**Background**

We supply handling equipment to machine builders, who fit it into their own forging cells. They ask for a small six-axis handling arm with a pneumatic tong. It lifts hot round billets from a conveyor, lays them in the press die and takes them out again. The builder supplies the pedestal, the controller and the air.

**Goals**

- Reach 1,405 mm, from the base's turning axis to the wrist centre.
- Carry 8 kg at the tool flange, tong included. Billets weigh up to 1.5 kg.
- Axis speeds, from base to flange: 140, 160, 170, 450, 375 and 550°/s.
- Grip round bar of 32 and 35 mm while it lies on a flat die.
- Swing through 300° at the base. Bend the wrist 90° either way with the tong fitted.
- If power or air fails, hold the pose and keep the billet.
- Let a spare arm take over without new teaching.

**Constraints**

- 400 arms a year.
- 200 kg at most, with tong and all that fixes the arm to the pedestal.
- The pedestal's head is 420 mm square, open in the middle, with four M16 bolts on a 376 mm square. The arm's own foot takes four M16 on a 300 mm square, as in the builders' other cells.
- Tool flange to ISO 9409-1-40-4-M6.
- Six servo drives at 230 V three-phase, 4.45 kW in all, with 24 V for brakes and signals. Air at 6 bar.
- Scale dust, splashed water and radiant heat. IP54.
- ISO 10218-1: stops on the three main axes must arrest the arm at full speed, load and reach.
- A crane lifts the arm in from above, with the tong off.

# The design

**What hangs on each axis**

1. *The load.* I plan a tong of about 6 kg, which leaves 2 kg for a billet. Together their centre lies about 150 mm beyond the flange, or 250 mm from axis 5.

2. *The links.* Reach is 180 mm from the column to the shoulder, 590 mm of upper arm, and √(625² + 115²) = 635 mm from elbow to wrist, 1,405 mm in all. I estimate 16 kg for the upper arm, 15 for the elbow, 8 for the forearm and 4 for the wrist. Stretched level, the shoulder carries 9.81 × (16 × 0.3 + 15 × 0.62 + 8 × 1.04 + 4 × 1.27 + 8 × 1.47) = 385 Nm.

| Axis | Needed at rest, Nm | Rated / peak, Nm | Motor speed / limit, rpm |
|---|---|---|---|
| 1 | none | 412 / 1,029 | 2,820 / 3,500 |
| 2 | 385 | 412 / 1,029 | 3,230 / 3,500 |
| 3 | about 140 | 194 / 583 | 3,060 / 5,000 |
| 4 | 21 | 39 / 98 | 4,080 / 5,000 |
| 5 | 21 | 29 / 56 | 5,000 / 5,000 |
| 6 | small, load near the axis | 11 / 34 | 4,580 / 5,000 |

Axis 1 has about 57 kg·m² to turn. Reaching 140°/s in 0.2 s takes 57 × 2.44 / 0.2 = 700 Nm.

**An arm carried on one side**

3. *No parallel link.* A rod from the shoulder could drive the elbow and take its motor and reducer, 7.9 kg, off the arm. That saves 7.9 × 9.81 × 0.59 = 46 Nm of 385, which by estimate is within the shoulder's 412. It also adds two bearings in the scale dust and limits how far the elbow folds. Each joint therefore has its own drive.

4. *One cheek.* A straddled upper arm needs a second bearing and a second turret wall. On one side, the reducer's own bearing pair carries the arm alone. The elbow brings the forearm back over the column's centre plane, so about 35 kg acts some 0.1 m from that bearing: 34 Nm of tilt at rest. When axis 1 starts, most of its 700 Nm also crosses this bearing, so its tilt rating has to be confirmed with the supplier.

5. *Iron below, aluminium above.* Base and turret are ductile iron. On the estimated masses the shoulder has 27 Nm to spare, which is 9 kg at mid-arm. The upper arm's casting is about 8 kg in A356 and would gain some 13 kg in iron with the same walls. All cast links beyond the shoulder are A356.

**Drives and their joints**

6. *Cycloids on axes 1 to 3.* Ratios are 121, 121 and 108. Six M14 at 110 Nm hold each main output. With a nut factor of 0.2 they press with 39 kN each, and at 0.15 friction hold 6 × 39 × 0.15 × 48 = 1,685 Nm, against 1,029 at peak. In a runaway, with 1,951, the dowel has to take the rest. Axis 3's six M10 hold 709 Nm against 583. If they lose a quarter of their preload, its dowel has to help.

7. *Strain wave units on axes 4 to 6.* Axis 4's is hollow, so the wrist's leads pass through it. A 46:50 spur pair lets its motor stand beside the axis.

8. *Motors in the wrist.* Motors 5 and 6 could stand at the elbow and drive through nested shafts and bevel gears. Moving their 1.95 kg saves only about 10 Nm at axis 3, and the bevel gears would add backlash at the wrist. Motor 5 lies across the fork and drives by a toothed belt. Motor 6 sits in the wrist body.

9. *Stops.* A soft 20 mm pin in a urethane sleeve stops each of axes 1 and 2. Bent by 25° it takes about 400 MPa × 20³/6 × 0.436 = 230 J. The moving arm brings ½ × 57 × 2.44² = 170 J on axis 1. A 16 mm pin on axis 3 takes about 120 J. Bent pins are renewed. On axis 2 the links bring ½ × 40 × 2.79² = 156 J. A runaway motor can pass the reducer's peak: its own 21.5 Nm make 21.5 × 121 × 0.75 = 1,951 Nm at the axis, at 75% efficiency. While the pin gives 10 mm at 113 mm radius, drive and weight add (1,951 + 385) × 10 / 113 = 207 J. Likewise axis 1 comes to 170 + 1,951 × 10 / 173 = 283 J. Axis 3's longer pin gives 12 mm, which makes ½ × 11.8 × 2.97² + (583 + 140) × 12 / 95 = 143 J. All this is before the rotors' share.

**A tong that keeps its cylinder off the heat**

10. *One finger rocks, one is fixed.* Two rocking fingers would centre every bar, but need a second pivot and slot near the billet. With one fixed vee, the bar's centre shifts by 1.5 / sin 60° = 1.7 mm between the two sizes, and the taught position must allow for that.

11. *Force.* An 80 mm bore with a 25 mm rod pulls 2,700 N at 6 bar. Levers of 40 and 114 mm make 950 N of that at the vee. I expect about 630 N after friction, to be tested. A 1.5 kg billet lifted at 2 g weighs 29 N.

12. *Reach of the tips.* They end 13 mm beyond the bar's centre, so they clear a flat die by 3 mm with 32 mm bar. The cylinder ends about 215 mm from the billet.

**Leads that turn with the arm**

13. *Axis 1.* A hollow reducer would pass the harness up the middle, but then the motor needs an offset and gears. I put the motor on the axis and loop the harness round the base's inner column.

14. *Wrist.* The leads through axis 4 are free over 700 mm, so 210° makes 300°/m. Those of motor 6 lie in a loose coil with 410 mm free: 130° makes 317°/m. Torsion cable for 360°/m serves both.

15. *Air.* The valve sits on the elbow. Without current it shuts the tong, and an inlet check keeps the air in. A tube burnt through past the elbow would still empty the cylinder and drop a hot billet, so a pilot-operated check valve stands in the cylinder's closing port. A short tube from the opening port unlocks it, and its hand release empties the cylinder for service.

**Making 400 a year**

- The seven kinds of link and cover castings in A356, and the two in iron, are sand-cast, most of them round cores, then milled. The quantity doesn't carry metal dies, and welded hollow links would need many jigs. Casting asks for draft, and for 3 mm of stock on milled faces.
- Rings, flanges, hubs and the guide tube are turned, so that their pilots run true.
- Boxes, plates and clamps are laser-cut, and bent where needed.
- Rubber blocks are pressed in single-cavity moulds. Flat gaskets are die-cut. The battery board's cover is printed in PA12.
- Servos with brakes, reducers, bearings, seals, belt, cylinder, valves and connectors are bought.

**Assembly and service**

1. Join turret, drive 1 and base on the bench, with the output screws put in from below.
2. Lower this column over a round and a diamond pin in a steel plate on the pedestal, and bolt it down. A spare arm finds the same place.
3. Fit drive 2, then the upper arm.
4. Build the elbow with drives 3 and 4 on the bench, and hang it on the arm.
5. Add forearm tube, fork, wrist body, drive 6 and flange.
6. Lay the harness in as the links go on, and plug each motor before its room is closed. Then close the covers, fill the grease of axes 1 to 4, and set each axis's zero with a gauge in its pair of 3 mm holes.
7. Fit the tong.

**Check against the brief**

- Reach: met, 1,405 mm.
- Payload: met at rest on the other axes, which use 72% of their rating at most, but not shown on axis 2. It needs 385 of 412 Nm at rest, and 385 + 40 × 2.79 / 0.2 = 943 of 1,029 Nm to start in 0.2 s, both by estimated masses. Links and tong have to be weighed before release; if axis 2 then needs more than either limit, the upper arm must be lightened or drive 2 enlarged.
- Speeds: met on axes 1 to 4 and 6. Axis 5 needs the very top speed of its motor, so its 375°/s is to be tested.
- Bars of 32 and 35 mm: met; the tips open by 46 mm.
- Base swing: met, 340°. Wrist: met, 110° either way with the tong.
- Power or air failure: every motor has a brake for its rated torque or more, which on axis 3, the closest, makes 2.4 × 108 = 259 Nm against 140. The tong stays shut, also when a tube to it burns through. How long the trapped air lasts is to be tested.
- Spare arm: pins and gauge holes provide for it; to be tested.
- Volume: 400 a year is about eight arms a week, which the processes above suit. The suppliers' capacity isn't shown, and has to be asked for.
- Mass: met, 173 kg by estimate.
- Pedestal, foot and tool flange: met, with a 420 mm plate bolted on a 376 mm square, four M16 on 300 mm, and four M6 on a 40 mm circle.
- Supply: met; the motors add up to 4.45 kW, brakes, valve and switches take 24 V, and the air is sized at 6 bar.
- IP54: to be tested on the whole arm. Motors, gearing, plugs, cable chamber, board cover and valve are sealed. The rear hood and valve box have open seams, through which splashed water would reach bare terminals. The valve's therefore lie in a gasketed chamber with two cable seals, to IP65.
- Radiant heat: to be tested, above all on the tong's conduit.
- Stops: missed on all three, with 363 J against 230 J on axis 2, 143 J against 120 J on axis 3, and 283 J against 230 J on axis 1, each before the rotor's share; all are still to be tested. The pins take the links' energy, but the motors' rotors, and a motor that still drives, add to it. All three pins, with their bosses and sockets, have to be sized for the whole sum.
- Crane: met, with two M10 threads for lifting eyes on the shoulder. They share 143 kg, and one M10 eye to DIN 580 takes 170 kg at 45°.

One trade-off remains. The tong's conduit limits axes 4 and 6 to 180° together, well below what the bare arm can turn.

**To be done next**

The model that follows lacks this change, and its release waits for it:

1. Size the stop pins anew.

design.py (build123d, millimetres) builds the pieces and their assembly, and ends with product, the parts list, where each made piece names the folder of its shop programs. Its other words: bodies: what moves as one, the first standing still; joins: how the copies of a body hold; joints: a tree, each at 0 in the pose drawn; stops: copies that meet at the end of a range; loops: pins that close a linkage; couples: gears, screws, belts and cables; cables: drawn only; order: each copy with the way it comes from, and how far; show: about six seconds of the product at work; stands: false if it is held, hung or bolted down; mounted: what a wall, door or bench holds; along: threaded on before the wire is fixed; yearly: how many are made in a year; spec: the ratings, loads, sizes and flows of such a product; drives: what moves each axis; tools: tool points with their payload. Part 1 of 5:

FILE: design.py
"""Six-axis handling arm, 8 kg, 1,405 mm reach, with a pneumatic forging tong."""

import math
from bisect import bisect
from collections import namedtuple
from functools import cache
from itertools import accumulate, pairwise

from build123d import *


# ---------------------------------------------------------------- axes
# Every link has x along it, z up, and y across, away from the upper arm's side. A "depth" runs along -y.
SHOULDER_X, SHOULDER_Z = 180, 405
UPPER_ARM = 590
ELBOW_OFFSET = 115
FOREARM = 625
WRIST = 100
ARM_ANGLE, FOREARM_ANGLE = 107, -46
SWING, ROLL, BEND = -90, 10, -47

# ---------------------------------------------------------------- foundry and machining
DRAFT = 1.5
STOCK = 3
BLEND = 4
LEAD_IN = 0.8
EDGE_BREAK = 0.5  # on the milled edges of castings that a hand meets
PLAY = 0.03  # comes off pilots and spigots
WIDE_PLAY = 0.1  # comes off the two large spigots that go into milled aluminium
INTERFERENCE = 0.02  # comes off every hole that is pressed into
PITCH = {2: 0.4, 3: 0.5, 4: 0.7, 5: 0.8, 6: 1, 8: 1.25, 10: 1.5, 14: 2, 16: 2}
TAP_DRILL = {2: 1.6, 3: 2.5, 4: 3.3, 5: 4.2, 6: 5, 8: 6.8, 10: 8.5, 14: 12, 16: 14}
CLEAR = {3: 3.4, 4: 4.5, 5: 5.5, 6: 6.6, 8: 9, 10: 11, 14: 15.5, 16: 18}
HEAD = {2: 3.8, 3: 5.5, 4: 7, 5: 8.5, 6: 10, 8: 13, 10: 16, 14: 21, 16: 24}
COUNTERBORE = {3: 6.5, 4: 8, 5: 10, 6: 11, 8: 15, 10: 19, 14: 25}
WASHER = {4: (8, 4.3, 0.8), 5: (10, 5.3, 1), 6: (12, 6.4, 1.6), 10: (18, 10.5, 1.6), 14: (24, 15, 2.5)}  # outside, bore, thickness
CLINCH = {3: (4.2, 6.3, 1.5), 4: (5.4, 7.9, 2)}  # self-clinching nuts: shank, body, height
COUNTERSINK = 13.6  # for ISO 10642 M6
POINT = math.tan(math.radians(31)) / 2  # a drill's point, per mm of diameter
PORT_D, PORT_DRILL, PORT_THREAD = 10, 9, 11  # grease holes, DIN 906 M10 x 1
CLAMP_HOLE = 6.6  # the castings are screwed to their nests through these
GASKET, GASKET_SEATED = 1.5, 1.25
# Cap screws are class 12.9. All screws but the earth's go in with medium thread locker, which also seals the tapped holes that run through a wall.
# Output screws are tightened to 110 Nm (M14), 45 (M10), 8 (M5), 5 (M5 with a low head) and 1.8 (M3); on cast aluminium their hardened washers press with 150 MPa at most.
# Dowels clock every output, and take a crash or an emergency stop.


# ---------------------------------------------------------------- outlines and features
def polar(r, angle, x=0, y=0):
    return x + r * math.cos(math.radians(angle)), y + r * math.sin(math.radians(angle))


def ring(circle, count, first=0, x=0, y=0):
    """Spots on a pitch circle."""
    return [polar(circle / 2, first + 360 * k / count, x, y) for k in range(count)]


def corners(width, height, x=0, y=0):
    return [(x + a * width / 2, y + b * height / 2) for a, b in ((1, 1), (-1, 1), (-1, -1), (1, -1))]


def flipped(spots):
    return [(x, -y) for x, y in spots]


def joined(spans):
    """The face inside straight spans, each led into the next by a tangent arc."""
    edges = []
    for (a, b), (c, _) in zip(spans, spans[1:] + spans[:1]):
        edges.append(Edge.make_line(a, b))
        if (c - b).length > 1e-6:
            edges.append(Edge.make_tangent_arc(b, b - a, c))
    return Face(Wire(edges))


def band(*circles):
    """The outline that runs anticlockwise round circles (x, y, r); a negative r is a hollow."""
    spans = []
    for (x0, y0, r0), (x1, y1, r1) in zip(circles, circles[1:] + circles[:1]):
        out = math.degrees(math.atan2(y1 - y0, x1 - x0) - math.acos((r0 - r1) / math.hypot(x1 - x0, y1 - y0)))
        spans.append((Vector(polar(r0, out, x0, y0)), Vector(polar(r1, out, x1, y1))))
    return joined(spans)


def outline(*points):
    """A polygon through (x, y), or (x, y, r) where the corner is rounded."""
    tips, ends = [Vector(p[:2]) for p in points], []
    for k, p in enumerate(points):
        back, on = (tips[k - 1] - tips[k]).normalized(), (tips[(k + 1) % len(tips)] - tips[k]).normalized()
        cut = p[2] / math.tan(math.radians(back.get_angle(on)) / 2) if len(p) > 2 else 0
        ends.append((tips[k] + back * cut, tips[k] + on * cut))
    return joined([(a[1], b[0]) for a, b in zip(ends, ends[1:] + ends[:1])])


def disc(d, x=0, y=0):
    return Pos(x, y) * Face(Wire.make_circle(d / 2))


def panel(x0, x1, y0, y1, r=0):
    return outline(*((x, y, r) for x, y in ((x0, y0), (x1, y0), (x1, y1), (x0, y1))))


def square(width, height, r=0, x=0, y=0):
    return panel(x - width / 2, x + width / 2, y - height / 2, y + height / 2, r)


def stadium(x0, x1, r, y=0):
    return band((x0, y, r), (x1, y, r))


def hexagon(flats):
    return outline(*ring(flats / math.cos(math.pi / 6), 6))


def level(z):
    return Plane.XY.offset(z)


def under(z):
    return Plane((0, 0, z), (1, 0, 0), (0, 0, -1))


def near(depth, x=0, z=0):
    """A face on the upper arm's side; its axes are the link's x and z."""
    return Plane((x, -depth, z), (1, 0, 0), (0, -1, 0))


def far(y, x=0, z=0):
    """A face on the motors' side; its axes are the link's x and -z."""
    return Plane((x, y, z), (1, 0, 0), (0, 1, 0))


def front(x, y=0, z=0):
    """A face that looks along the link; its axes are the link's y and z."""
    return Plane((x, y, z), (0, 1, 0), (1, 0, 0))


def rear(x, y=0, z=0):
    """A face that looks back along the link; its axes are the link's y and -z."""
    return Plane((x, y, z), (0, 1, 0), (-1, 0, 0))


def radial(x, y, z, r, angle):
    """The face at radius r and that angle round an axis along y through (x, z)."""
    (a, b), (u, w) = polar(r, angle, x, z), polar(1, angle)
    return Plane((a, y, b), (0, 1, 0), (u, 0, w))


def flank(r, angle, z):
    """The face at radius r and that angle round the z axis."""
    return Plane((*polar(r, angle), z), (0, 0, 1), (*polar(1, angle), 0))


def prism(plane, face, length, draft=0, edge=0, mode=Mode.ADD):
    """Extrudes a face from a plane, against its normal if length is negative; it narrows by draft, and edge rounds its end."""
    if length < 0:
        plane, face = Plane(plane.origin, plane.x_dir, -plane.z_dir), face.mirror(Plane.XZ)
    with BuildPart(mode=Mode.PRIVATE) as tool:
        extrude(face if face.normal_at().Z > 0 else -face, abs(length), taper=draft)
        if edge:
            fillet(tool.faces().sort_by(Axis.Z)[-1].edges(), edge)
    solid = Location(plane) * tool.solid()
    return solid if mode == Mode.PRIVATE else add(solid, mode=mode)


def spun(plane, *points, mode=Mode.ADD):
    """Revolves a profile of (radius, height) about the plane's normal."""
    return revolve(plane * (Plane.XZ * outline(*points)), Axis(plane.origin, plane.z_dir), mode=mode)


def rod(plane, d, z0, z1, bore=0, lead=0, mode=Mode.ADD):
    """A cylinder or ring on the plane's normal, with chamfered ends."""
    r = d / 2
    rim = [(r - lead, z0), (r, z0 + lead), (r, z1 - lead), (r - lead, z1)] if lead else [(r, z0), (r, z1)]
    return spun(plane, (bore / 2, z0), *rim, (bore / 2, z1), mode=mode)


# A set of like holes in a face. kind: "drill" and "tap" go through, "blind", "blind tap" and "blind ream" don't, nor does "full ream", which is reamed to its cone; reamed holes are H7;
# "sink" is a counterbore or spot face; "countersink" a through hole with one; "port" a grease hole; "seat" a bored H7 seat with a lead-in;
# "bore" a plain milled one; "face" a faced pad. above: how far metal stands over the face before the cut.
Holes = namedtuple("Holes", "name kind face spots d depth above", defaults=(0,))
CENTRE = [(0, 0)]


def pilot_depth(h):
    return h.depth + (3 * PITCH[h.d] if h.kind == "blind tap" else 1 if h.kind == "blind ream" else 0)


def ream_drill(d):
    return round(round(d * 2) / 2 - (0.2 if d < 13 else 0.5), 1)


def hole_profile(h):
    r, top = h.d / 2, h.above + 0.5
    wall = [(r, top), (r, -h.depth), (0, -h.depth)]
    if h.kind == "blind":
        wall[-1] = (0, -h.depth - POINT * h.d)
    elif h.kind in ("blind tap", "blind ream"):
        core = TAP_DRILL[h.d] if h.kind == "blind tap" else ream_drill(h.d)
        wall[-1:] = [(core / 2, -h.depth), (core / 2, -pilot_depth(h)), (0, -pilot_depth(h) - POINT * core)]
    elif h.kind == "full ream":
        wall[-1:] = [(ream_drill(h.d) / 2, -h.depth), (0, -h.depth - POINT * ream_drill(h.d))]
    elif h.kind == "port":
        wall[1:] = [(r, -PORT_THREAD), (PORT_DRILL / 2, -PORT_THREAD), (PORT_DRILL / 2, -h.depth), (0, -h.depth - POINT * PORT_DRILL)]
    elif h.kind == "seat":
        wall[:1] = [(r + LEAD_IN, top), (r + LEAD_IN, 0), (r, -LEAD_IN)]
    elif h.kind == "countersink":
        wall[:1] = [(COUNTERSINK / 2, top), (COUNTERSINK / 2, 0), (r, r - COUNTERSINK / 2)]
    return [(0, top), *wall]


def cut(*sets):
    """Cuts sets of holes into the part that is being built."""
    for h in sets:
        tool = Solid.revolve(Plane.XZ * outline(*hole_profile(h)), 360, Axis.Z)
        add([Location(h.face) * Pos(*spot) * tool for spot in h.spots], mode=Mode.SUBTRACT)


def blend(part, radius, *spots):
    """Fillets the runs of inside corners that pass nearest to these spots."""
    solid, sides = part.solid(), {}
    for face in solid.faces():
        for edge in face.edges():
            sides.setdefault(edge, []).append(face)

    def hollow(edge):
        mid = edge.position_at(0.5)
        a, b = (sides[edge][k].normal_at(mid) for k in (0, -1))
        return a.get_angle(b) > 8 and all(solid.is_inside(mid + (a - b).normalized() * way) for way in (0.3, -0.3))

    edges = list(filter(hollow, sides))
    run = [min(edges, key=lambda edge: edge.distance_to(spot)) for spot in spots]
    for edge in run:
        run += [other for other in edges if other not in run and set(other.vertices()) & set(edge.vertices())]
    fillet(run, radius)


def flat_in(part, plane):
    """The largest face that lies in a plane."""
    return max((face for face in part.faces().filter_by(plane) if abs(plane.to_local_coords(face.center()).Z) < 0.01), key=lambda face: face.area)


def break_edges(part, size, *planes):
    """Chamfers the outlines of the faces in these planes."""
    chamfer(list(dict.fromkeys(edge for plane in planes for edge in flat_in(part, plane).outer_wire().edges())), size)


# ---------------------------------------------------------------- flowing bodies
def section(x, half_y, half_z, n):
    """The outline across X at x. n: 2 an ellipse, 5 nearly square. Both halves lean in from z = 0 by the draft."""
    edges = []
    for high in (half_z, -half_z):
        lean = math.tan(math.radians(DRAFT)) * half_z * min(n - 2, 1)
        turns = [k * math.pi / 400 for k in range(401)]
        rise = [abs(math.sin(t)) ** (2 / n) if 0 < k < 400 else 0 for k, t in enumerate(turns)]
        fine = [Vector(x, (half_y - lean * r) * math.copysign(abs(math.cos(t)) ** (2 / n), math.cos(t)), high * r) for t, r in zip(turns, rise)]
        run = [0, *accumulate((b - a).length for a, b in zip(fine, fine[1:]))]
        spots = [(bisect(run, s := run[-1] * k / 12) - 1, s) for k in range(1, 12)]
        points = [fine[0], *(fine[i] + (fine[i + 1] - fine[i]) * ((s - run[i]) / (run[i + 1] - run[i])) for i, s in spots), fine[-1]]
        ways = [Vector(0, -lean, way * high).normalized() * (run[-1] / 12) for way in (1, -1)]
        edges.append(Edge.make_spline(points, ways, parameters=list(range(13)), scale=False))
    return Wire(edges)


def even(rows, count):
    """Rows at even steps, on curves that pass through the given ones and never overshoot them."""
    steps = [math.hypot(b[0] - a[0], max(abs(b[1] - a[1]), abs(b[2] - a[2]), 4 * abs(b[3] - a[3]))) for a, b in zip(rows, rows[1:])]
    rates = [[(v - u) / h for u, v in zip(a, b)] for a, b, h in zip(rows, rows[1:], steps)]
    slopes = [rates[0], *([2 * p * q / (p + q) if p * q > 0 else 0 for p, q in zip(a, b)] for a, b in zip(rates, rates[1:])), rates[-1]]
    out = []
    for i in range(count):
        s, k = i * sum(steps) / (count - 1), 0
        while k < len(steps) - 1 and s > steps[k]:
            s, k = s - steps[k], k + 1
        t, h = s / steps[k], steps[k]
        out.append([(1 + 2 * t) * (1 - t) ** 2 * a + t * (1 - t) ** 2 * h * p + t * t * (3 - 2 * t) * b + t * t * (t - 1) * h * q for a, b, p, q in zip(rows[k], rows[k + 1], slopes[k], slopes[k + 1])])
    return out


def flowing(rows, count=16, at=Plane.XY):
    """A smooth solid along X through rows (x, half width, half height, fullness)."""
    return Solid.make_loft([at * section(*row) for row in even(rows, count)])


def ridged(plane, face, reach):
    """A block that narrows by the draft to both sides of a parting plane."""
    return prism(plane, face, reach, DRAFT, mode=Mode.PRIVATE) + prism(plane, face, -reach, DRAFT, mode=Mode.PRIVATE)


# ---------------------------------------------------------------- catalogue sizes
# AC servos, each with a 24 V brake and a 17-bit multi-turn encoder
Servo = namedtuple("Servo", "side flange stator brake length cap pilot pilot_length circle screw shaft shaft_length power signal")  # the last two: the threads of its round plugs, or the widths of its flat ones
MAIN_MOTOR = Servo(130, 12, 84, 119, 150, 94, 110, 6, 145, 8, 22, 55, 23, 17)  # 1.5 kW, 7.2 / 21.5 Nm
ELBOW_MOTOR = Servo(80, 8, 88, 124, 150, 66, 70, 3, 90, 6, 19, 35, 17, 12)  # 750 W, 2.4 / 7.2 Nm
ROLL_MOTOR = Servo(60, 7, 78, 112, 137, 58, 50, 3, 70, 5, 14, 27, 17, 12)  # 400 W, 1.27 / 3.8 Nm
BEND_MOTOR = Servo(60, 7, 56, 88, 110, 58, 50, 3, 70, 4, 11, 25, 19, 15)  # 200 W, 0.64 / 1.9 Nm
FLANGE_MOTOR = Servo(40, 5, 47, 79, 105, 38, 30, 2.5, 46, 4, 8, 25, 19, 15)  # 100 W, 0.32 / 0.95 Nm
KEY = {36: (6, 1.5), 22: (8, 3), 19: (6, 2.5), 14: (5, 2), 11: (4, 1.5)}  # ISO 773, and a low key on the hollow 36: width, and height over the shaft
FLAT = 1  # under a set screw

# Two-stage cycloid reducers. Heights run from the face of the case's flange toward the output.
Cycloid = namedtuple("Cycloid", "od circle screw flange pilot pilot_length nose output face carrier tail out_circle out_spread out_screw dowel hub pinion reach seal motor ratio")
MAIN = Cycloid(190, 175, 8, 24, 160, 13, 40, 135, 56, 120, 20, 96, 34, 14, 12, 38, 20, 20, 52, 88, 121)  # 412 Nm, axes 1 and 2
MINOR = Cycloid(145, 134, 6, 20, 124, 11, 33, 105, 47, 92, 18, 70, 37, 10, 10, 32, 16, 15, 45, 60, 108)  # 245 Nm, axis 3
CASE_SCREWS = 16
SEAL_WIDTH = 7
O_RING, FINE_RING = 2, 1.5  # cords
DOWEL_REACH, PIN_REACH = 12, 6  # how far the cycloids' dowels, and all smaller ones, stand out of the piece that they are pressed into

# Strain wave reducers with crossed roller bearings. That of axis 4 may carry 258 Nm of tilt in running and 1,600 Nm at rest;
# the level forearm with 8 kg puts 90 Nm on it, and 193 Nm while axis 3 comes to its full speed in 0.2 s.
WAVE_RATIO, BEND_RATIO = 50, 80
ROLL_OD, ROLL_FLANGE, ROLL_CIRCLE, ROLL_SCREWS = 110, 10, 102, 8  # size 25, hollow
ROLL_PILOT, ROLL_PILOT_LENGTH, ROLL_CASE, ROLL_OUTPUT, ROLL_FACE = 70, 6, 88, 80, 44
ROLL_SHAFT, ROLL_BORE, ROLL_OUT_CIRCLE, ROLL_OUT_SCREWS = 36, 28, 56, 8
WAVE_OD, WAVE_FLANGE, WAVE_CIRCLE, WAVE_CASE, WAVE_CASE_LENGTH = 79, 8, 71, 63, 18  # size 17
WAVE_OUTPUT, WAVE_FACE, WAVE_OUT_CIRCLE, WAVE_PILOT, WAVE_PILOT_LENGTH, WAVE_CAM = 48, 21, 27, 48, 3, 42
WAVE_OUT_SCREW, WAVE_DOWEL, WAVE_DOWEL_SPOT = 5, 5, polar(18, 270)  # the outputs of axes 5 and 6 are alike: six even threads and a pin hole


def case_spots(unit):
    return ring(unit.circle, CASE_SCREWS, 180 / CASE_SCREWS)


def output_spots(unit):
    return [polar(unit.out_circle / 2, side + k * unit.out_spread) for side in (90, 270) for k in (-1, 0, 1)]


def dowel_spot(unit):
    return polar(unit.out_circle / 2, 0)


def motor_spots(motor):
    return ring(motor.circle, 4, 45)


def drive_room(unit, motor):
    """The cored grease room between a cycloid reducer and its motor, with heights as the reducer's."""
    floor, mouth, neck = motor.pilot_length + SEAL_WIDTH + 7 - unit.motor, unit.pilot / 2 - STOCK, unit.hub / 2 - 2
    shelf, bosses = 3 * motor.screw + 3 - unit.motor, motor.circle / 2 - motor.screw
    return [(0, 2 * STOCK), (mouth, 2 * STOCK), (mouth - 1, shelf, 8), (bosses, shelf, 4), (bosses - 9, floor, 4), (neck, floor, 3), (neck, -unit.motor - 3 * STOCK), (0, -unit.motor - 3 * STOCK)]


def output_seat(unit):
    """A milled pilot centres a cycloid's output, and one dowel clocks it. The pilot has 0.1 more play, which takes up the scatter in the distance of the two"""
    return unit.output + 0.1


# The pilots of a cycloid and of its motor centre the input gear. Both are H7, and are finished true to the bore between them within 0.03.
def reducer_seat(unit, face, pad):
    """What is cut on the reducer's side of a housing."""
    return [Holes("reducer flange seat", "face", face, CENTRE, pad, 0, STOCK),
            Holes("reducer pilot", "seat", face, CENTRE, unit.pilot, unit.pilot_length + 1),
            Holes("reducer screws", "blind tap", face, case_spots(unit), unit.screw, 2 * unit.screw + 5)]


def motor_seat(unit, motor, face):
    """What is cut on the motor's side of a housing."""
    recess = motor.pilot_length + 1
    return [Holes("motor pilot", "seat", face, CENTRE, motor.pilot, recess),
            Holes("lip seal seat", "seat", face.offset(-recess), CENTRE, unit.seal, SEAL_WIDTH),
            Holes("datum bore round the input gear", "seat", face.offset(-recess - SEAL_WIDTH), CENTRE, unit.hub + 4, 10),
            Holes("motor screws", "blind tap", face, motor_spots(motor), motor.screw, 2 * motor.screw)]


# Hard stops of axes 1 to 3: a soft steel pin, pressed into a deep socket, in a urethane sleeve. In a runaway the pin bends, and is then renewed.
# Bent by 25 degrees, a pin of 20 takes 230 J and one of 16 takes 120 J; at full speed, reach and load, the links alone bring 170, 156 and 52 J on axes 1, 2 and 3.
# A motor that still drives, and the weight, raise that to 283, 363 and 143 J, before the rotors' share: all three pins are still too weak, and have to be sized anew.
# The pin of axis 3 bends at 275 Nm. Its lugs meet it 25 or more from its root, so with 11 kN at most: that is 30 MPa in a lug, and 115 MPa round the pin's thick foot.
Stop = namedtuple("Stop", "pin foot socket sleeve root height")  # root: of the pin, bare under the sleeve
MAIN_STOP, ELBOW_STOP = Stop(20, 20, 40, 34, 0, 30), Stop(16, 36, 26, 26, 2, 40)
FOOT_OVERSIZE = 0.06  # a turned foot in a milled socket needs more interference than a ground pin in a reamed one


def gauge_hole(axis, face):
    """Mastering: each axis has one such hole on either link. At its zero the two lie in one plane, and take the pins of a gauge"""
    return Holes(f"zero of axis {axis}", "full ream", face, CENTRE, 3, 6, 0.5)


# ---------------------------------------------------------------- base
FOOT, FOOT_TOP, FOOT_CORNER, FOOT_BOLTS, FOOT_SCALLOP = 364, 22, 26, 300, 110
WASHER_SINK = 2
BASE_FLOOR, FOOT_PAD = 7, 58  # the underside is relieved between four pads
DRUM_R, DRUM_TOP, DRUM_INSIDE = 147, 211, 134
COLUMN_R, COLUMN_INSIDE, BASE_WALL = 77, 67, 9
BOX_HALF, BOX_FACE, BOX_TOP = 99, 269, 151
BOX_OPENING, BOX_INSIDE = (148, 110), 87
PLATE_Z, PLATE_SIZE, PLATE_SCREWS, PLATE_THICK = 84, (188, 134), (170, 118), 4.76
SIGNAL_Y, SIGNAL_Z, SIGNAL_X, SIGNAL_SCREWS = -215, 101, 94, 26
STOP_1_R, STOP_1_Z, STOP_POST = 173, 196, 25
LIP_GAP, V_RING_SEAT, V_RING_WIDTH, CHAMBER_MOUTH = 3, 280, 8, DRUM_INSIDE + 1  # the seal between drum and turret, and the chamfer on the cable chamber
V_RING_Z = DRUM_TOP + LIP_GAP - V_RING_WIDTH
ZERO_1 = 135  # where the gauge holes of axis 1 meet
MOTOR_1_Z = 347
SEAT_1_Z = MOTOR_1_Z - MAIN.motor
OUTPUT_1_Z = SEAT_1_Z - MAIN.face
COLUMN_TOP, COLUMN_GRIP = OUTPUT_1_Z + 8, 17

PLATE_SPOTS = [*corners(*PLATE_SCREWS), *((0, way * (PLATE_SIZE[1] / 2 - 6)) for way in (1, -1))]
BOX_FRONT = near(BOX_FACE, 0, PLATE_Z)
SIGNAL_FACE = rear(-SIGNAL_X, SIGNAL_Y, SIGNAL_Z)
BASE_CLAMPS = Holes("clamping holes, plugged", "tap", under(BASE_FLOOR), ring(210, 4, 45), 8, BASE_WALL + 1)
BASE_BOLTS = Holes("anchor bolts", "drill", level(FOOT_TOP - WASHER_SINK), corners(FOOT_BOLTS, FOOT_BOLTS), CLEAR[16], FOOT_TOP)
BASE_STOP = Holes("stop pin", "blind ream", level(STOP_1_Z), [(0, STOP_1_R)], MAIN_STOP.pin - INTERFERENCE, MAIN_STOP.socket)
BASE_PIN = Holes("output dowel", "ream", level(OUTPUT_1_Z), [dowel_spot(MAIN)], MAIN.dowel - INTERFERENCE, COLUMN_GRIP + 3)
BASE_VENT = Holes("grease vent", "port", under(OUTPUT_1_Z - COLUMN_GRIP - 2), CENTRE, PORT_D, COLUMN_GRIP + 3)
BASE_TOP = [Holes("output pilot", "seat", level(COLUMN_TOP), CENTRE, output_seat(MAIN), COLUMN_TOP - OUTPUT_1_Z),
            Holes("stop boss", "face", BASE_STOP.face, BASE_STOP.spots, 2 * STOP_POST, 0, STOCK), BASE_STOP, BASE_PIN,
            Holes("output screws", "drill", level(OUTPUT_1_Z), output_spots(MAIN), CLEAR[MAIN.out_screw], COLUMN_GRIP + 3)]
BASE_SINKS = Holes("output screw seats", "sink", under(OUTPUT_1_Z - COLUMN_GRIP - 2), output_spots(MAIN), COUNTERBORE[MAIN.out_screw], 2)
BASE_PLATE_TAPS = Holes("connector plate screws", "blind tap", BOX_FRONT, PLATE_SPOTS, 4, 9)
BASE_SIGNAL_TAPS = Holes("signal socket screws", "tap", SIGNAL_FACE, corners(SIGNAL_SCREWS, SIGNAL_SCREWS), 3, 10)
BASE_DOWEL, BASE_DOWEL_FOOT, BASE_DOWEL_REACH = 12, 18, 14  # a dowel and a diamond pin are pressed so far into the pedestal's plate, and slip so far into the foot
DIAMOND_LAND, DIAMOND_PLAY = 1.5, 0.01  # the diamond pin's g6 head bears on two such lands, and so forgives 0.17 in the distance of the holes
BASE_DOWELS = Holes("dowels", "ream", level(FOOT_TOP), [(way * (FOOT_BOLTS / 2 - 17), FOOT_BOLTS / 2 + 20) for way in (1, -1)], BASE_DOWEL + PLAY, FOOT_TOP + 1)
BASE_WASHERS = Holes("anchor washers", "sink", level(FOOT_TOP), BASE_BOLTS.spots, 34, WASHER_SINK)
EARTH_SPOT, HARNESS_CLIP_SPOT = (SIGNAL_Y, SIGNAL_Z), (-140, 74)  # y and z, on the inside of the box's right wall
BASE_WALL_TAPS = [Holes(name, "tap", front(BOX_HALF), [spot], d, BOX_HALF - BOX_INSIDE + 1) for name, spot, d in (("earth screw", EARTH_SPOT, 6), ("harness clip screw", HARNESS_CLIP_SPOT, 5))]
BASE_ACCESS = Holes("way to the harness clip's screw", "port", rear(3.5 - BOX_HALF), [(HARNESS_CLIP_SPOT[0], -HARNESS_CLIP_SPOT[1])], PORT_D, BOX_HALF - BOX_INSIDE + 1, 3)
DRUM_SKIN, DRUM_SCREW_Z, BOX_SCREW = 143.5, 171, (-260, 32)  # the drum's radius near its top; the small screws over the box, and y and z of those in its sides
BASE_TRIM = [*(Holes("small screw", "tap", flank(DRUM_SKIN, angle, DRUM_SCREW_Z), CENTRE, 3, 12) for angle in (256, 264, 281)),
             *(Holes("small screw", "blind tap", face, CENTRE, 3, 7) for face in (front(BOX_HALF - 0.5, *BOX_SCREW), rear(0.5 - BOX_HALF, *BOX_SCREW)))]
BASE_JIG = [BASE_BOLTS, BASE_VENT, BASE_DOWELS, BASE_PLATE_TAPS, Holes("signal socket", "drill", SIGNAL_FACE, CENTRE, 22, 10), BASE_SIGNAL_TAPS, *BASE_WALL_TAPS,
            BASE_ACCESS, *BASE_TRIM, gauge_hole(1, flank(DRUM_SKIN - 0.5, ZERO_1, STOP_1_Z))]
FOOT_PADS = corners(FOOT - FOOT_PAD - 6, FOOT - FOOT_PAD - 6)
SIGNAL_PAD = (SIGNAL_Y + 16, 76, 19.05 / 2)  # where its flat ends, its lower edge, and its run-out


@cache
def base_body():
    edge, hollow = FOOT / 2 - FOOT_CORNER, DRUM_R + 8 + FOOT_SCALLOP
    toe = edge - 28
    side = [(edge, -edge, FOOT_CORNER), (edge, -toe, FOOT_CORNER), (hollow, 0, -FOOT_SCALLOP), (edge, toe, FOOT_CORNER), (edge, edge, FOOT_CORNER)]
    with BuildPart() as base:
        floor = level(BASE_FLOOR)
        prism(floor, disc(2 * DRUM_R), DRUM_TOP + STOCK - BASE_FLOOR, 1.2)
        prism(floor, panel(-BOX_HALF, BOX_HALF, -BOX_FACE - 5, -60, 8), BOX_TOP - BASE_FLOOR, 1.2, BLEND)
        prism(floor, band((0, 130, STOP_POST + 4), (0, STOP_1_R, STOP_POST + 2)), STOP_1_Z + STOCK - BASE_FLOOR, 1.2)
        prism(floor, band(*side, *((-x, -y, r) for x, y, r in side)), FOOT_TOP - BASE_FLOOR, 3, 3)
        for x, y in FOOT_PADS:
            prism(floor, square(FOOT_PAD, FOOT_PAD, FOOT_CORNER - 3, x, y), -BASE_FLOOR - STOCK, 5)
        blend(base, 5, (DRUM_R, 0, FOOT_TOP))
    return base.part


@cache
def base_rooms():
    """The cable chamber round the column with its tunnel to the connector box, and the column's inside."""
    floor = BASE_FLOOR + BASE_WALL
    with BuildPart() as chamber:
        spun(Plane.XY, (COLUMN_R + 2, floor, 6), (DRUM_INSIDE + 3, floor, 6), (DRUM_INSIDE - 1, DRUM_TOP + 2 * STOCK), (COLUMN_R, DRUM_TOP + 2 * STOCK))
        prism(near(105), panel(-BOX_INSIDE, BOX_INSIDE, floor + 2, BOX_TOP - BASE_WALL, 8), BOX_FACE - 105 - 14)
        prism(BOX_FRONT.offset(-20), square(*BOX_OPENING, 12), 32)
    with BuildPart() as column:
        spun(Plane.XY, (0, -STOCK), (COLUMN_INSIDE + 2, -STOCK), (COLUMN_INSIDE, OUTPUT_1_Z - COLUMN_GRIP - 2, 5), (0, OUTPUT_1_Z - COLUMN_GRIP - 2))
    with BuildPart() as recess:
        prism(level(DRUM_TOP + 2 * STOCK), disc(MAIN.output - 2 * STOCK), OUTPUT_1_Z - DRUM_TOP - STOCK, 3, 3)
    return chamber.part, column.part, recess.part


def make_base():
    with BuildPart() as base:
        add(base_body())
        add(base_rooms(), mode=Mode.SUBTRACT)
        split(bisect_by=Plane.XY)
        split(bisect_by=BOX_FRONT, keep=Keep.BOTTOM)
        split(bisect_by=level(DRUM_TOP), keep=Keep.BOTTOM)
        y, z, r = SIGNAL_PAD
        prism(level(z), band((-SIGNAL_X - r, -BOX_FACE, r), (-SIGNAL_X - r, y, r)), BOX_TOP - z + 1, mode=Mode.SUBTRACT)
        rod(Plane.XY, 2 * DRUM_R + 10, V_RING_Z, DRUM_TOP + 1, V_RING_SEAT, mode=Mode.SUBTRACT)
        spun(level(DRUM_TOP), (CHAMBER_MOUTH - 4, 0), (CHAMBER_MOUTH, 0), (CHAMBER_MOUTH - 4, -4), mode=Mode.SUBTRACT)
        cut(BASE_CLAMPS, BASE_SINKS, *BASE_TOP, BASE_WASHERS, *BASE_JIG)
    return base.part


# ---------------------------------------------------------------- turret
LIP_R, LIP_UNDER, LIP_EDGE, LIP_ROOT = 155, DRUM_TOP + LIP_GAP, 232, 242
RIM_R, RIM_END, RIM_CUT, RIM_TOP = LIP_R - STOCK, 172, 19.05, LIP_EDGE + 1  # the lip's rim is milled up to each side of the lug, and passes the buffer of axis 1 by 4
BARREL_R, BARREL_TOP, BARREL_CROWN = 118, 302, 322
CHEEK, RIB_INSIDE, TURRET_REAR, WELL_FRONT = 82, 72, -112, 72
SHOULDER_R, SEAT_2 = 106, 84
FLANGE_ROOM_R, DRUM_FAR = 100, MAIN.motor - SEAT_2 + STOCK
STOP_2_R, STOP_2_ANGLES, STOP_2_DEPTH, STOP_BOSS = 113, (225, 311), 114, 30
STOP_2_RIB = (252, 102)  # the rib behind the rear boss: the angle at which it ends, and its depth
LUG_R, LUG_TOP, LUG_WIDTH = 177, 254, 20
NECK_HOLLOW, NECK_HALF = band((205, 254, 21), (108, 287, 16)), 70  # cored into the neck from the front
RIB_PAD = (52, 338, 396, 9)  # x, from z, to z, half width
BOX_PAD_X, BOX_PAD_Z, BOX_PAD = -98, (288, 314), 85
CABLE_SLOT = (-119.6, 21, 10)  # in the lip: x, half length, half width; it keeps the leads 5 off the base's wall
HARNESS_PAD_X, HARNESS_PAD, HARNESS_CLAMP_Z, HARNESS_SPAN = -109, (116, 272), 258, 98  # over the slot a saddle clamps the harness to a pad of this width and top

SHOULDER_SEAT = near(SEAT_2, SHOULDER_X, SHOULDER_Z)
MOTOR_2_FACE = far(MAIN.motor - SEAT_2, SHOULDER_X, SHOULDER_Z)
STOP_2_SPOTS = [polar(STOP_2_R, a, SHOULDER_X, SHOULDER_Z) for a in STOP_2_ANGLES]
MOTOR_PAD, MOTOR_SEAT = (square(MAIN_MOTOR.side + more, MAIN_MOTOR.side + more, 20) for more in (2, 4))
LIP_CLAMPS = Holes("clamping holes, plugged", "tap", under(LIP_UNDER), [polar(130, a) for a in (62, 118, 242, 298)], 8, LIP_ROOT - LIP_UNDER)
TURRET_EYES = [Holes("lug eye", "drill", near(LUG_WIDTH / 2), [(11 - LUG_R, LUG_TOP - 14)], CLAMP_HOLE, LUG_WIDTH + 1, 1),
               Holes("stop boss eyes", "blind", near(STOP_2_DEPTH), STOP_2_SPOTS, 14, 60, 1)]
TURRET_UNDER = reducer_seat(MAIN, under(SEAT_1_Z), MAIN.od + 3)
TURRET_TOP = motor_seat(MAIN, MAIN_MOTOR, level(MOTOR_1_Z))
TURRET_NEAR = reducer_seat(MAIN, SHOULDER_SEAT, MAIN.od + 5)
TURRET_FAR = motor_seat(MAIN, MAIN_MOTOR, MOTOR_2_FACE)
BOX_TAPS = [Holes("box screws", "tap", face, [(BOX_PAD_X, way * z) for z in BOX_PAD_Z], 5, BOX_PAD - RIB_INSIDE + 1) for face, way in ((near(BOX_PAD), 1), (far(BOX_PAD), -1))]


TURRET_PORTS = [Holes("grease inlet, axis 1", "port", far(BARREL_R, 0, 290), CENTRE, PORT_D, 45),
                Holes("grease inlet, axis 2", "port", radial(SHOULDER_X, -44, SHOULDER_Z, SHOULDER_R - 2, 30), CENTRE, PORT_D, 31, 2)]
# Two M10 swivel eyes on the shoulder lift the robot; both turn clear of motor 1. In the transport pose (tong off, axis 1 at zero, axis 2 at 20 degrees forward,
# axis 3 folded to 160) the weight hangs midway between them, 130 ahead of axis 1 and 120 below their seats.
TURRET_LIFTS = [Holes("lifting eye", "blind tap", radial(SHOULDER_X, -20, SHOULDER_Z, SHOULDER_R - 0.5, angle), CENTRE, 10, 18, 2) for angle in (99, 127)]
HARNESS_TAPS = Holes("harness clamp screws", "blind tap", rear(HARNESS_PAD_X, 0, HARNESS_CLAMP_Z), ring(HARNESS_SPAN, 2), 5, 10)
TURRET_GAUGES = [gauge_hole(1, flank(RIM_R, ZERO_1 + SWING, (LIP_UNDER + LIP_EDGE) / 2 - 2)), gauge_hole(2, radial(SHOULDER_X, -70, SHOULDER_Z, SHOULDER_R - 2, 0))]
POST_TAP, POST_LENGTH = Holes("clip post", "blind tap", near(BARREL_R), [(0, 261)], 5, 10), 80  # holds the sleeve clear of the stop of axis 1
TURRET_JIG = [*TURRET_EYES, *BOX_TAPS, *TURRET_PORTS, *TURRET_LIFTS, *TURRET_GAUGES, POST_TAP, HARNESS_TAPS]


def cable_slot():
    x, half, r = CABLE_SLOT
    return band((x, -half, r), (x, half, r))


def rim_way():
    return [polar(RIM_R + RIM_CUT / 2, angle) for angle in (-RIM_END, 0, RIM_END)]


@cache
def turret_body():
    foot = LIP_UNDER + 10
    sole, rib = [(TURRET_REAR + 6, foot + 6, 6), (118, foot + 14, 14)], [(-105, 540, -205), (TURRET_REAR + 8, 325, 8)]
    cheek = band(*sole, (SHOULDER_X, SHOULDER_Z, SHOULDER_R), *rib)
    cradle = band(*sole, (200, 302, 8), (150, 372, -62), (81, 426, 8), *rib)  # leaves motor 2 free
    with BuildPart() as turret:
        prism(Plane.XZ, cheek, CHEEK, DRAFT, 5)
        prism(Plane.XZ, cheek, -DRUM_FAR, DRAFT, 4)
        prism(Plane.XZ, cradle, -CHEEK, DRAFT, 5)
        spun(Plane.XY, (0, LIP_UNDER - 3 * STOCK), (LIP_R, LIP_UNDER - 3 * STOCK), (LIP_R, LIP_EDGE, 5), (BARREL_R, LIP_EDGE + 1.5, 5), (BARREL_R, BARREL_TOP, 8), (70, BARREL_CROWN), (0, BARREL_CROWN))
        for way in (1, -1):
            prism(Plane.XZ, band((16 - LUG_R, LIP_UNDER + 10, 16), (-140, LIP_UNDER + 10, 16), (16 - LUG_R, LUG_TOP - 16, 16)), way * LUG_WIDTH / 2, 3, 3)
            prism(near(way * (CHEEK - 6)), band(*((BOX_PAD_X, z, 10) for z in BOX_PAD_Z)), way * (BOX_PAD - CHEEK + 6), 5)
        add(ridged(Plane.XZ, panel(-300, 400, LIP_UNDER - 2 * STOCK + 0.2, 600), 200), mode=Mode.INTERSECT)
        prism(SHOULDER_SEAT.offset(-8), disc(MAIN.od + 4), 8 + STOCK, 5)
        prism(Plane.XZ, disc(STOP_BOSS + 4, *STOP_2_SPOTS[1]), -DRUM_FAR, DRAFT, 3)
        for spot in STOP_2_SPOTS:
            prism(Plane.XZ, disc(STOP_BOSS + 4, *spot), STOP_2_DEPTH, 1.2, 3)
        prism(Plane.XZ, band((*STOP_2_SPOTS[0], 10), (*polar(STOP_2_R, STOP_2_RIB[0], SHOULDER_X, SHOULDER_Z), 7)), STOP_2_RIB[1], DRAFT, 3)
        x, z0, z1, half = RIB_PAD
        prism(near(CHEEK - 1), panel(x - half, x + half, z0, z1, 6), 4, 15)
        blend(turret, BLEND, (0, -CHEEK, BARREL_CROWN))
        prism(level(BARREL_CROWN), MOTOR_PAD, MOTOR_1_Z + STOCK - BARREL_CROWN)  # carries the whole flange of motor 1, also where the ribs fall away
    return turret.part


@cache
def turret_rooms():
    """The well of motor 1, the two grease rooms and the hollow in the neck."""
    with BuildPart() as well:
        prism(level(560), panel(-135, WELL_FRONT, -RIB_INSIDE, RIB_INSIDE, 12), LIP_ROOT + 1 - 560)
        spun(Plane.XY, (0, LIP_UNDER), (FLANGE_ROOM_R + 8, LIP_UNDER), (FLANGE_ROOM_R + 8, 280, 15), (MAIN_MOTOR.circle / 2 + 14, MOTOR_1_Z - 6, 6), (0, MOTOR_1_Z - 6), mode=Mode.SUBTRACT)
        prism(level(LIP_UNDER), panel(0, 100, -90, 90), MOTOR_1_Z - 7 - LIP_UNDER, mode=Mode.SUBTRACT)
        prism(level(MOTOR_1_Z - 30), MOTOR_PAD, 30 + STOCK, mode=Mode.SUBTRACT)
        prism(level(LIP_UNDER), panel(HARNESS_PAD_X, -60, -HARNESS_PAD[0] / 2, HARNESS_PAD[0] / 2, 2), HARNESS_PAD[1] - LIP_UNDER, mode=Mode.SUBTRACT)
    with BuildPart() as first:
        spun(under(SEAT_1_Z), *drive_room(MAIN, MAIN_MOTOR))
        spun(Plane.XY, (0, LIP_UNDER - 3 * STOCK), (FLANGE_ROOM_R + 1, LIP_UNDER - 3 * STOCK), (FLANGE_ROOM_R, SEAT_1_Z - STOCK, 3), (0, SEAT_1_Z - STOCK))
    with BuildPart() as second:
        spun(SHOULDER_SEAT, *drive_room(MAIN, MAIN_MOTOR))
    return well.part, first.part, second.part, ridged(Plane.XZ, NECK_HOLLOW, NECK_HALF)


def make_turret():
    with BuildPart() as turret:
        add(turret_body())
        for room in turret_rooms():
            add(room, mode=Mode.SUBTRACT)
        split(bisect_by=level(LIP_UNDER))
        for face in (level(MOTOR_1_Z), MOTOR_2_FACE):
            prism(face, MOTOR_SEAT, STOCK + 1, mode=Mode.SUBTRACT)
        prism(under(LIP_UNDER), cable_slot(), LIP_UNDER - LIP_ROOT - 2, mode=Mode.SUBTRACT)
        with BuildSketch(level(LIP_UNDER)):
            SlotArc(Edge.make_three_point_arc(*rim_way()), RIM_CUT)
        extrude(amount=RIM_TOP - LIP_UNDER, dir=(0, 0, 1), mode=Mode.SUBTRACT)
        break_edges(turret, EDGE_BREAK, under(LIP_UNDER))
        cut(LIP_CLAMPS, *TURRET_UNDER, *TURRET_TOP, *TURRET_NEAR, *TURRET_FAR, *TURRET_JIG)
    return turret.part


# ---------------------------------------------------------------- upper arm
SEAT_3 = 89
ARM_BACK, ARM_PARTING, ARM_WALL, ARM_EDGE = 130, 139, 7, 8  # depths, and the wall
HUB_2_R, HUB_3_R = 92, 69
ARM_CROWN = [(-100, 178), (270, 208), (670, 173)]  # the arch of the outer face: x, depth
FLOOR_2, FLOOR_3, SINK_2, SINK_3 = 162, 156, 153, 147
ARM_BAYS = [(200, -231, -200), (330, -620, -600)]  # the hollows of the front edge
ARM_BACKBONE = (400, -712, 800)
POCKET_2 = [(0, 0, 79), (101, 1, 35), (88, 32, 42)]
POCKET_3 = [(UPPER_ARM, 0, 58), (488, 19, 43)]
ARM_PADS, ARM_PAD_Z, ARM_PAD_HOLES, ARM_PAD_R = ((200, 210), (400, 208)), 29, 42, 20  # x and depth of each
CLAMP_SPAN, CLAMP_BOSS = 62, 5
CLAMP_2, CLAMP_3 = (62, 10, FLOOR_2 + CLAMP_BOSS), (536, 8, FLOOR_3 + CLAMP_BOSS)  # x, z, depth
BUFFER_2, BUFFER_3 = polar(STOP_2_R, 33), (UPPER_ARM - 95, 0)
ARM_STOPS = [(MAIN_STOP.sleeve + 3, *BUFFER_2), (ELBOW_STOP.foot + 12, *BUFFER_3)]  # the pad round each pin
SOCKET_BLOCK = [(*BUFFER_3, 30), (490, -50, 24), (540, -50, 10), (540, 20, 10)]  # ties the socket of axis 3's pin into the hub and the front wall
HUB_3_RECESS = [(UPPER_ARM, 0, 24), (UPPER_ARM - 30, 0, 13)]
ARM_EARTH, EARTH_BOSS = (100, -12, 150), 22  # x, z and depth of the arm's own earth screw
ARM_OUTLINE = [(0, 0, HUB_2_R), *ARM_BAYS, (UPPER_ARM, 0, HUB_3_R), ARM_BACKBONE]
ARM_HOLLOW = [(100, -28, 16), *((x, z, r - ARM_WALL - 1) for x, z, r in ARM_BAYS), (508, -22, 14), (510, 59, 14), (*ARM_BACKBONE[:2], ARM_BACKBONE[2] - ARM_WALL - 1), (96, 68, 14)]
ARM_CLAMPS = Holes("clamping holes", "drill", near(ARM_PARTING + 1), [(122, 4), (112, 30), (457, 14), (468, 36)], CLAMP_HOLE, ARM_WALL + 2)


def clamp_spots(clamp):
    return [(clamp[0], clamp[1] + way * CLAMP_SPAN / 2) for way in (1, -1)]


def hub_holes(unit, seat, x, floor, sink):
    back, spots = far(-ARM_BACK, x), output_spots(unit)
    inner = [Holes("hub face", "face", back, CENTRE, unit.output + 30, 0, STOCK), Holes("output pilot", "seat", back, CENTRE, output_seat(unit), seat + unit.face - ARM_BACK),
             Holes("output dowel", "blind ream", far(-seat - unit.face, x), [dowel_spot(unit)], unit.dowel - INTERFERENCE, DOWEL_REACH)]
    outer = [Holes("output screws", "drill", near(floor, x), spots, CLEAR[unit.out_screw], floor - seat - unit.face + 1),
             Holes("output screw heads", "sink", near(floor, x), spots, COUNTERBORE[unit.out_screw], floor - sink, 2)]
    return inner, outer, Holes("grease vent", "port", near(floor - 2, x), CENTRE, PORT_D, floor - seat - unit.face, 2)


HUB_2, HUB_3 = hub_holes(MAIN, SEAT_2, 0, FLOOR_2, SINK_2), hub_holes(MINOR, SEAT_3, UPPER_ARM, FLOOR_3, SINK_3)
ARM_SOCKETS = [Holes("stop pin", kind, far(-ARM_BACK), flipped([spot]), stop.foot - INTERFERENCE, stop.socket + 1) for kind, stop, spot in (("ream", MAIN_STOP, BUFFER_2), ("seat", ELBOW_STOP, BUFFER_3))]
ARM_INNER = [*HUB_2[0], *HUB_3[0], *(Holes("stop boss", "face", h.face, h.spots, pad + 3, 0, STOCK) for h, (pad, _, _) in zip(ARM_SOCKETS, ARM_STOPS)), *ARM_SOCKETS]
ARM_CLAMP_TAPS = [Holes("cable clamp screws", "blind tap", near(c[2]), clamp_spots(c), 5, 10) for c in (CLAMP_2, CLAMP_3)]
ARM_EARTH_TAP = Holes("earth screw", "blind tap", near(ARM_EARTH[2]), [ARM_EARTH[:2]], 6, 10)
ARM_OUTER = [*HUB_2[1], *HUB_3[1]]
ZERO_3, GAUGE_DEPTH = 300, 145  # where the gauge holes of axis 3 meet, and the depth of the arm's two
ARM_JIG = [HUB_2[2], HUB_3[2], *ARM_CLAMP_TAPS, ARM_EARTH_TAP,
           gauge_hole(2, radial(0, -GAUGE_DEPTH, 0, HUB_2_R, 270)), gauge_hole(3, radial(UPPER_ARM, -GAUGE_DEPTH, 0, HUB_3_R, ZERO_3)),
           *(Holes("accessory pad", "tap", near(depth, x, ARM_PAD_Z), [(0, way * ARM_PAD_HOLES / 2) for way in (1, -1)], 6, 13) for x, depth in ARM_PADS)]


def arm_crown(inset=0):
    (x0, d0), (x1, d1), (x2, d2) = ARM_CROWN
    arch = Edge.make_three_point_arc((x0, inset - d0), (x1, inset - d1), (x2, inset - d2))
    return prism(level(-150), Face(Wire([arch, *Wire.make_polygon([(x2, inset - d2), (x2, 0), (x0, 0), (x0, inset - d0)], close=False).edges()])), 300, mode=Mode.PRIVATE)

@cache
def upper_arm_body():
    with BuildPart() as arm:
        prism(near(ARM_PARTING), band(*ARM_OUTLINE), 80, DRAFT)
        add(arm_crown(), mode=Mode.INTERSECT)
        fillet(arm.faces().sort_by(Axis.Y)[0].edges(), ARM_EDGE)
        prism(near(ARM_PARTING), band(*ARM_OUTLINE), -ARM_WALL, 3, 4)
        for x, depth in ARM_PADS:
            prism(near(depth - 9, x, ARM_PAD_Z), band(*((0, way * ARM_PAD_HOLES / 2, ARM_PAD_R + 1) for way in (1, -1))), 9, 10, 1.5)
        for x, z, d in ((0, 0, MAIN.output + 26), (UPPER_ARM, 0, MINOR.output + 22), *((x, z, pad) for pad, x, z in ARM_STOPS)):
            prism(near(ARM_BACK + 3), disc(d, x, z), -3 - STOCK, 8)
        blend(arm, 3, *((x, -depth, ARM_PAD_Z) for x, depth in ARM_PADS))
    return arm.part


@cache
def upper_arm_rooms():
    """The hollow shank with the two pockets that it opens into, and the two pilots as cast."""
    with BuildPart() as room:
        prism(near(ARM_PARTING), band(*ARM_HOLLOW), 80, DRAFT)
        add(arm_crown(ARM_WALL), mode=Mode.INTERSECT)
        fillet(room.faces().sort_by(Axis.Y)[0].edges() + room.faces().sort_by(Axis.Y)[-1].edges(), BLEND)
        for circles, floor in ((POCKET_2, FLOOR_2), (POCKET_3, FLOOR_3)):
            prism(near(212), band(*circles), floor - 212, 6, BLEND)
        prism(near(ARM_BACK), disc(2 * MAIN_STOP.foot + 6, *BUFFER_2), MAIN_STOP.socket, 3, 3, mode=Mode.SUBTRACT)
        prism(near(ARM_BACK), band(*SOCKET_BLOCK), ELBOW_STOP.socket, 3, 3, mode=Mode.SUBTRACT)
        prism(near(ARM_BACK), disc(EARTH_BOSS, *ARM_EARTH[:2]), ARM_EARTH[2] - ARM_BACK, 5, 1, mode=Mode.SUBTRACT)
        for clamp in (CLAMP_2, CLAMP_3):
            for x, z in clamp_spots(clamp):
                prism(near(clamp[2] - 12), disc(24, x, z), 12, 8, mode=Mode.SUBTRACT)
        prism(near(FLOOR_3 + 1), band(*HUB_3_RECESS), -3, 30)
        prism(near(FLOOR_2 + 1), disc(66), -3, 30)
    with BuildPart() as pilots:
        for x, unit, seat in ((0, MAIN, SEAT_2), (UPPER_ARM, MINOR, SEAT_3)):
            prism(near(ARM_BACK - 2 * STOCK, x), disc(unit.output - 2 * STOCK), seat + unit.face - ARM_BACK + STOCK, 3, 3)
    return room.part, pilots.part


def make_upper_arm():
    with BuildPart() as arm:
        add(upper_arm_body())
        for room in upper_arm_rooms():
            add(room, mode=Mode.SUBTRACT)
        cut(ARM_CLAMPS, *ARM_INNER, *ARM_OUTER, *ARM_JIG)
    return arm.part


# ---------------------------------------------------------------- elbow housing
ELBOW_R, ELBOW_SIDE, ELBOW_PARTING, ELBOW_WEB = 87, 66, 55, 33  # the last three are depths
CASE_REAR, CASE_FRONT, CASE_FAR, CASE_UNDER, CASE_TOP, ROOF_REAR, CASE_DRAFT = 99, 160, 86, 47, 187, 60, 1.2
GEAR_ROOM = (111, 146, 64, 170)  # x and z
ROLL_PINION, ROLL_GEAR, MODULE, GEAR_WIDTH, GEAR_X = 46, 50, 1, 10, 115
MOTOR_4_Y = MODULE * (ROLL_PINION + ROLL_GEAR) / 2
STOP_3_SPOTS, STOP_3_DEPTH, STOP_3_BOSS = [polar(UPPER_ARM - BUFFER_3[0], a) for a in (2, 88)], 108, 28
STOP_3_TAILS = [polar(100, a) for a in (19, 71)]  # each lug runs on to here, into the sector that the pin never sweeps
GUIDE_D, GUIDE_BORE, GUIDE_SEAL = 25, 20, 35
VALVE_X, VALVE_SCREWS, SPACER = 116, (72, 56), 12
ELBOW_OUTLINE = [(0, 0, ELBOW_R), (*STOP_3_SPOTS[0], 17), (138, 22, -22), (CASE_FRONT - 2, CASE_UNDER + 8, 8), (CASE_FRONT - 2, CASE_TOP - 8, 8), (ROOF_REAR + 12, CASE_TOP - 10, 10)]
MOTOR_3_FACE = far(MINOR.motor - SEAT_3)
MOTOR_4_FACE = rear(CASE_REAR, MOTOR_4_Y, ELBOW_OFFSET)
ROLL_SEAT = front(CASE_FRONT, 0, ELBOW_OFFSET)
GEAR_COVER_FACE = far(CASE_FAR, (CASE_REAR + CASE_FRONT) / 2, (GEAR_ROOM[2] + GEAR_ROOM[3]) / 2)
GEAR_COVER, GEAR_COVER_SCREWS = (60, 130), corners(46, 116) + corners(46, 36)
ELBOW_CLAMPS = Holes("clamping holes", "drill", near(ELBOW_SIDE), [(76, 74), (70, 142), (48, 114)], CLAMP_HOLE, ELBOW_SIDE - ELBOW_PARTING + 1)
ELBOW_NEAR = reducer_seat(MINOR, near(SEAT_3), MINOR.od + 13)
ELBOW_COVER_TAPS = Holes("gear cover screws", "blind tap", GEAR_COVER_FACE, GEAR_COVER_SCREWS, 4, 10)
ELBOW_FAR = [*motor_seat(MINOR, ELBOW_MOTOR, MOTOR_3_FACE), ELBOW_COVER_TAPS]
ELBOW_RING_TAPS = Holes("roll reducer screws", "tap", ROLL_SEAT, ring(ROLL_CIRCLE, ROLL_SCREWS, 180 / ROLL_SCREWS), 4, CASE_FRONT - GEAR_ROOM[1] + 1)
ELBOW_FRONT = [Holes("roll reducer pilot", "seat", ROLL_SEAT, CENTRE, ROLL_PILOT, CASE_FRONT - GEAR_ROOM[1] + 1), ELBOW_RING_TAPS,
               Holes("guide tube seal", "seat", front(GEAR_ROOM[0], 0, ELBOW_OFFSET), CENTRE, GUIDE_SEAL, SEAL_WIDTH),
               Holes("guide tube", "bore", front(GEAR_ROOM[0] - SEAL_WIDTH, 0, ELBOW_OFFSET), CENTRE, GUIDE_D + 3, 13)]
ELBOW_MOTOR_TAPS = Holes("roll motor screws", "tap", MOTOR_4_FACE, motor_spots(ROLL_MOTOR), ROLL_MOTOR.screw, GEAR_ROOM[0] - CASE_REAR + 1)
ELBOW_REAR = [Holes("roll motor pilot", "seat", MOTOR_4_FACE, CENTRE, ROLL_MOTOR.pilot, GEAR_ROOM[0] - CASE_REAR + 1), ELBOW_MOTOR_TAPS]
MOTOR_3_SEAT = square(ELBOW_MOTOR.side + 8, ELBOW_MOTOR.side + 8, 12)
MOTOR_4_PAD = panel(-ROLL_MOTOR.side / 2 - 2, ROLL_MOTOR.side / 2 + 22, -ROLL_MOTOR.side / 2 - 2, ROLL_MOTOR.side / 2 + 2, 8)
VALVE_TAPS = Holes("valve box screws", "blind tap", Plane((VALVE_X, 0, CASE_TOP - 4)), corners(*VALVE_SCREWS), 4, 8)
ELBOW_PORT = Holes("grease inlet", "port", radial(0, -50, 0, ELBOW_R - 1, 250), CENTRE, PORT_D, 32, 2)
CASE_BELLY = Plane((0, -ELBOW_PARTING, CASE_UNDER), (1, 0, 0), (0, *polar(1, CASE_DRAFT - 90)))
CLIP_TAP = Holes("sleeve clip screw", "blind tap", CASE_BELLY, [(134, 20 - ELBOW_PARTING)], 5, 10)
CONDUIT_TAP = Holes("conduit guide screw", "tap", near(ELBOW_SIDE), [(82, 122)], 4, ELBOW_SIDE - ELBOW_PARTING + 1)
HOSE_TAP = Holes("wrist hose clip screw", "blind tap", far(-ELBOW_WEB, 30, 58), CENTRE, 4, 10)
ELBOW_JIG = [CLIP_TAP, CONDUIT_TAP, HOSE_TAP, ELBOW_PORT, gauge_hole(3, radial(0, -50, 0, ELBOW_R, ZERO_3))]
SPACER_SEATS = Holes("spacer seats", "sink", VALVE_TAPS.face.offset(4), VALVE_TAPS.spots, 12, 4)


@cache
def elbow_body():
    parting, roof = near(ELBOW_PARTING), CASE_TOP - 22
    case = band((CASE_REAR + 2, CASE_UNDER + 8, 8), *ELBOW_OUTLINE[3:5], (ROOF_REAR + 12, CASE_TOP - 10, 10), (ROOF_REAR + 10, roof + 6, 6), (CASE_REAR - 13, roof - 7, -7))
    with BuildPart() as elbow:
        prism(parting, band(*ELBOW_OUTLINE), ELBOW_SIDE - ELBOW_PARTING, DRAFT, 6)
        prism(parting, band(*ELBOW_OUTLINE), ELBOW_WEB - ELBOW_PARTING, 1.2, BLEND)
        prism(near(ELBOW_WEB - 1), band((78, 72, 13), (78, 152, 13), (38, 110, 13)), ELBOW_PARTING - ELBOW_WEB + 1, 3, BLEND, mode=Mode.SUBTRACT)
        prism(parting, case, -ELBOW_PARTING - CASE_FAR - STOCK, CASE_DRAFT)
        spun(near(0), (0, ELBOW_SIDE - 8), (ELBOW_R - 2, ELBOW_SIDE - 8), (ELBOW_R - 4, SEAT_3 - 5, 5), (MINOR.od / 2 + 5, SEAT_3 - 3), (MINOR.od / 2 + 4, SEAT_3 + STOCK), (0, SEAT_3 + STOCK))
        prism(MOTOR_3_FACE.offset(-6), square(ELBOW_MOTOR.side + 6, ELBOW_MOTOR.side + 6, 12), 6 + STOCK, 5)
        for spot, tail in zip(STOP_3_SPOTS, STOP_3_TAILS):
            prism(near(ELBOW_SIDE - 8), band((*spot, STOP_3_BOSS / 2), (*tail, STOP_3_BOSS / 2)), STOP_3_DEPTH - ELBOW_SIDE + 8, DRAFT, 3)
            first, last = sorted((spot, tail), key=lambda end: end[1] / end[0])
            buttress = band(*((*end, STOP_3_BOSS / 2 + 2) for end in (first, last)), *((0.7 * x, 0.7 * z, STOP_3_BOSS - 4) for x, z in (last, first)))
            prism(near(ELBOW_SIDE - 8), buttress, SEAT_3 - ELBOW_SIDE + 2, DRAFT, 1.5)
        prism(near(ELBOW_SIDE - 1), panel(84, 134, 160, 177, 4), 7, 8, 2)
        prism(near(ELBOW_SIDE - 1), disc(16, 146, 170), 9, 8, 2)
        blend(elbow, 2, (CASE_REAR - 6, -ELBOW_WEB, ELBOW_OFFSET))
    return elbow.part


@cache
def elbow_rooms():
    """The grease room of axis 3 and the gear room of axis 4."""
    with BuildPart() as grease:
        spun(near(SEAT_3), *drive_room(MINOR, ELBOW_MOTOR))
    with BuildPart() as gears:
        prism(near(-CASE_FAR - 2 * STOCK), panel(*GEAR_ROOM, 8), CASE_FAR + 2 * STOCK + ELBOW_PARTING + 1, 0, BLEND)
    return grease.part, gears.part


def make_elbow_housing():
    with BuildPart() as elbow:
        add(elbow_body())
        add(elbow_rooms(), mode=Mode.SUBTRACT)
        split(bisect_by=ROLL_SEAT, keep=Keep.BOTTOM)
        split(bisect_by=GEAR_COVER_FACE, keep=Keep.BOTTOM)
        prism(MOTOR_3_FACE, MOTOR_3_SEAT, STOCK + 1, mode=Mode.SUBTRACT)
        prism(MOTOR_4_FACE, MOTOR_4_PAD, 8, mode=Mode.SUBTRACT)
        break_edges(elbow, EDGE_BREAK, ROLL_SEAT, GEAR_COVER_FACE)
        cut(ELBOW_CLAMPS, *ELBOW_NEAR, *ELBOW_FAR, *ELBOW_FRONT, *ELBOW_REAR, SPACER_SEATS, VALVE_TAPS, *ELBOW_JIG)
    return elbow.part


# ---------------------------------------------------------------- forearm tube; x as the elbow housing's, on axis 4
RING_OD, RING_FRONT = 118, 212
ROLL_OUT_X = CASE_FRONT + ROLL_FACE
TUBE_REAR, TUBE_HUB, TUBE_START, TUBE_FLOOR, COLLAR_X = ROLL_OUT_X - 4, 88, RING_FRONT + 1.5, ROLL_OUT_X + 12, 411
COLLAR_SPOTS, COLLAR_PILOT, COLLAR_PILOT_LENGTH = corners(60, 72), 76, 4
COLLAR_LUG, COLLAR_DOWEL, COLLAR_DOWEL_SPOT = (386, 20, 45), 6, polar(46, 22)  # the four lugs start at this x, and are so wide and high
ROLL_DOWEL, ROLL_DOWEL_SPOT = 5, polar(ROLL_OUT_CIRCLE / 2, 180 / ROLL_OUT_SCREWS)
TUBE_ROWS = [(TUBE_START - 6, 57, 57, 2), (228, 56, 56, 2), (262, 50, 50, 2), (302, 46, 46, 2), (350, 44, 44, 2), (386, 43, 43, 2), (394, 46, 46, 2.6), (402, 50, 50, 4), (COLLAR_X + 2 * STOCK, 50, 50, 4)]
TUBE_INSIDE = [(15, TUBE_REAR - 9), (15, TUBE_FLOOR + 2), (47, TUBE_FLOOR + 2, 8), (43.5, 262, 60), (38.5, 320, 60), (36, 385, 60), (36, COLLAR_X + 9)]
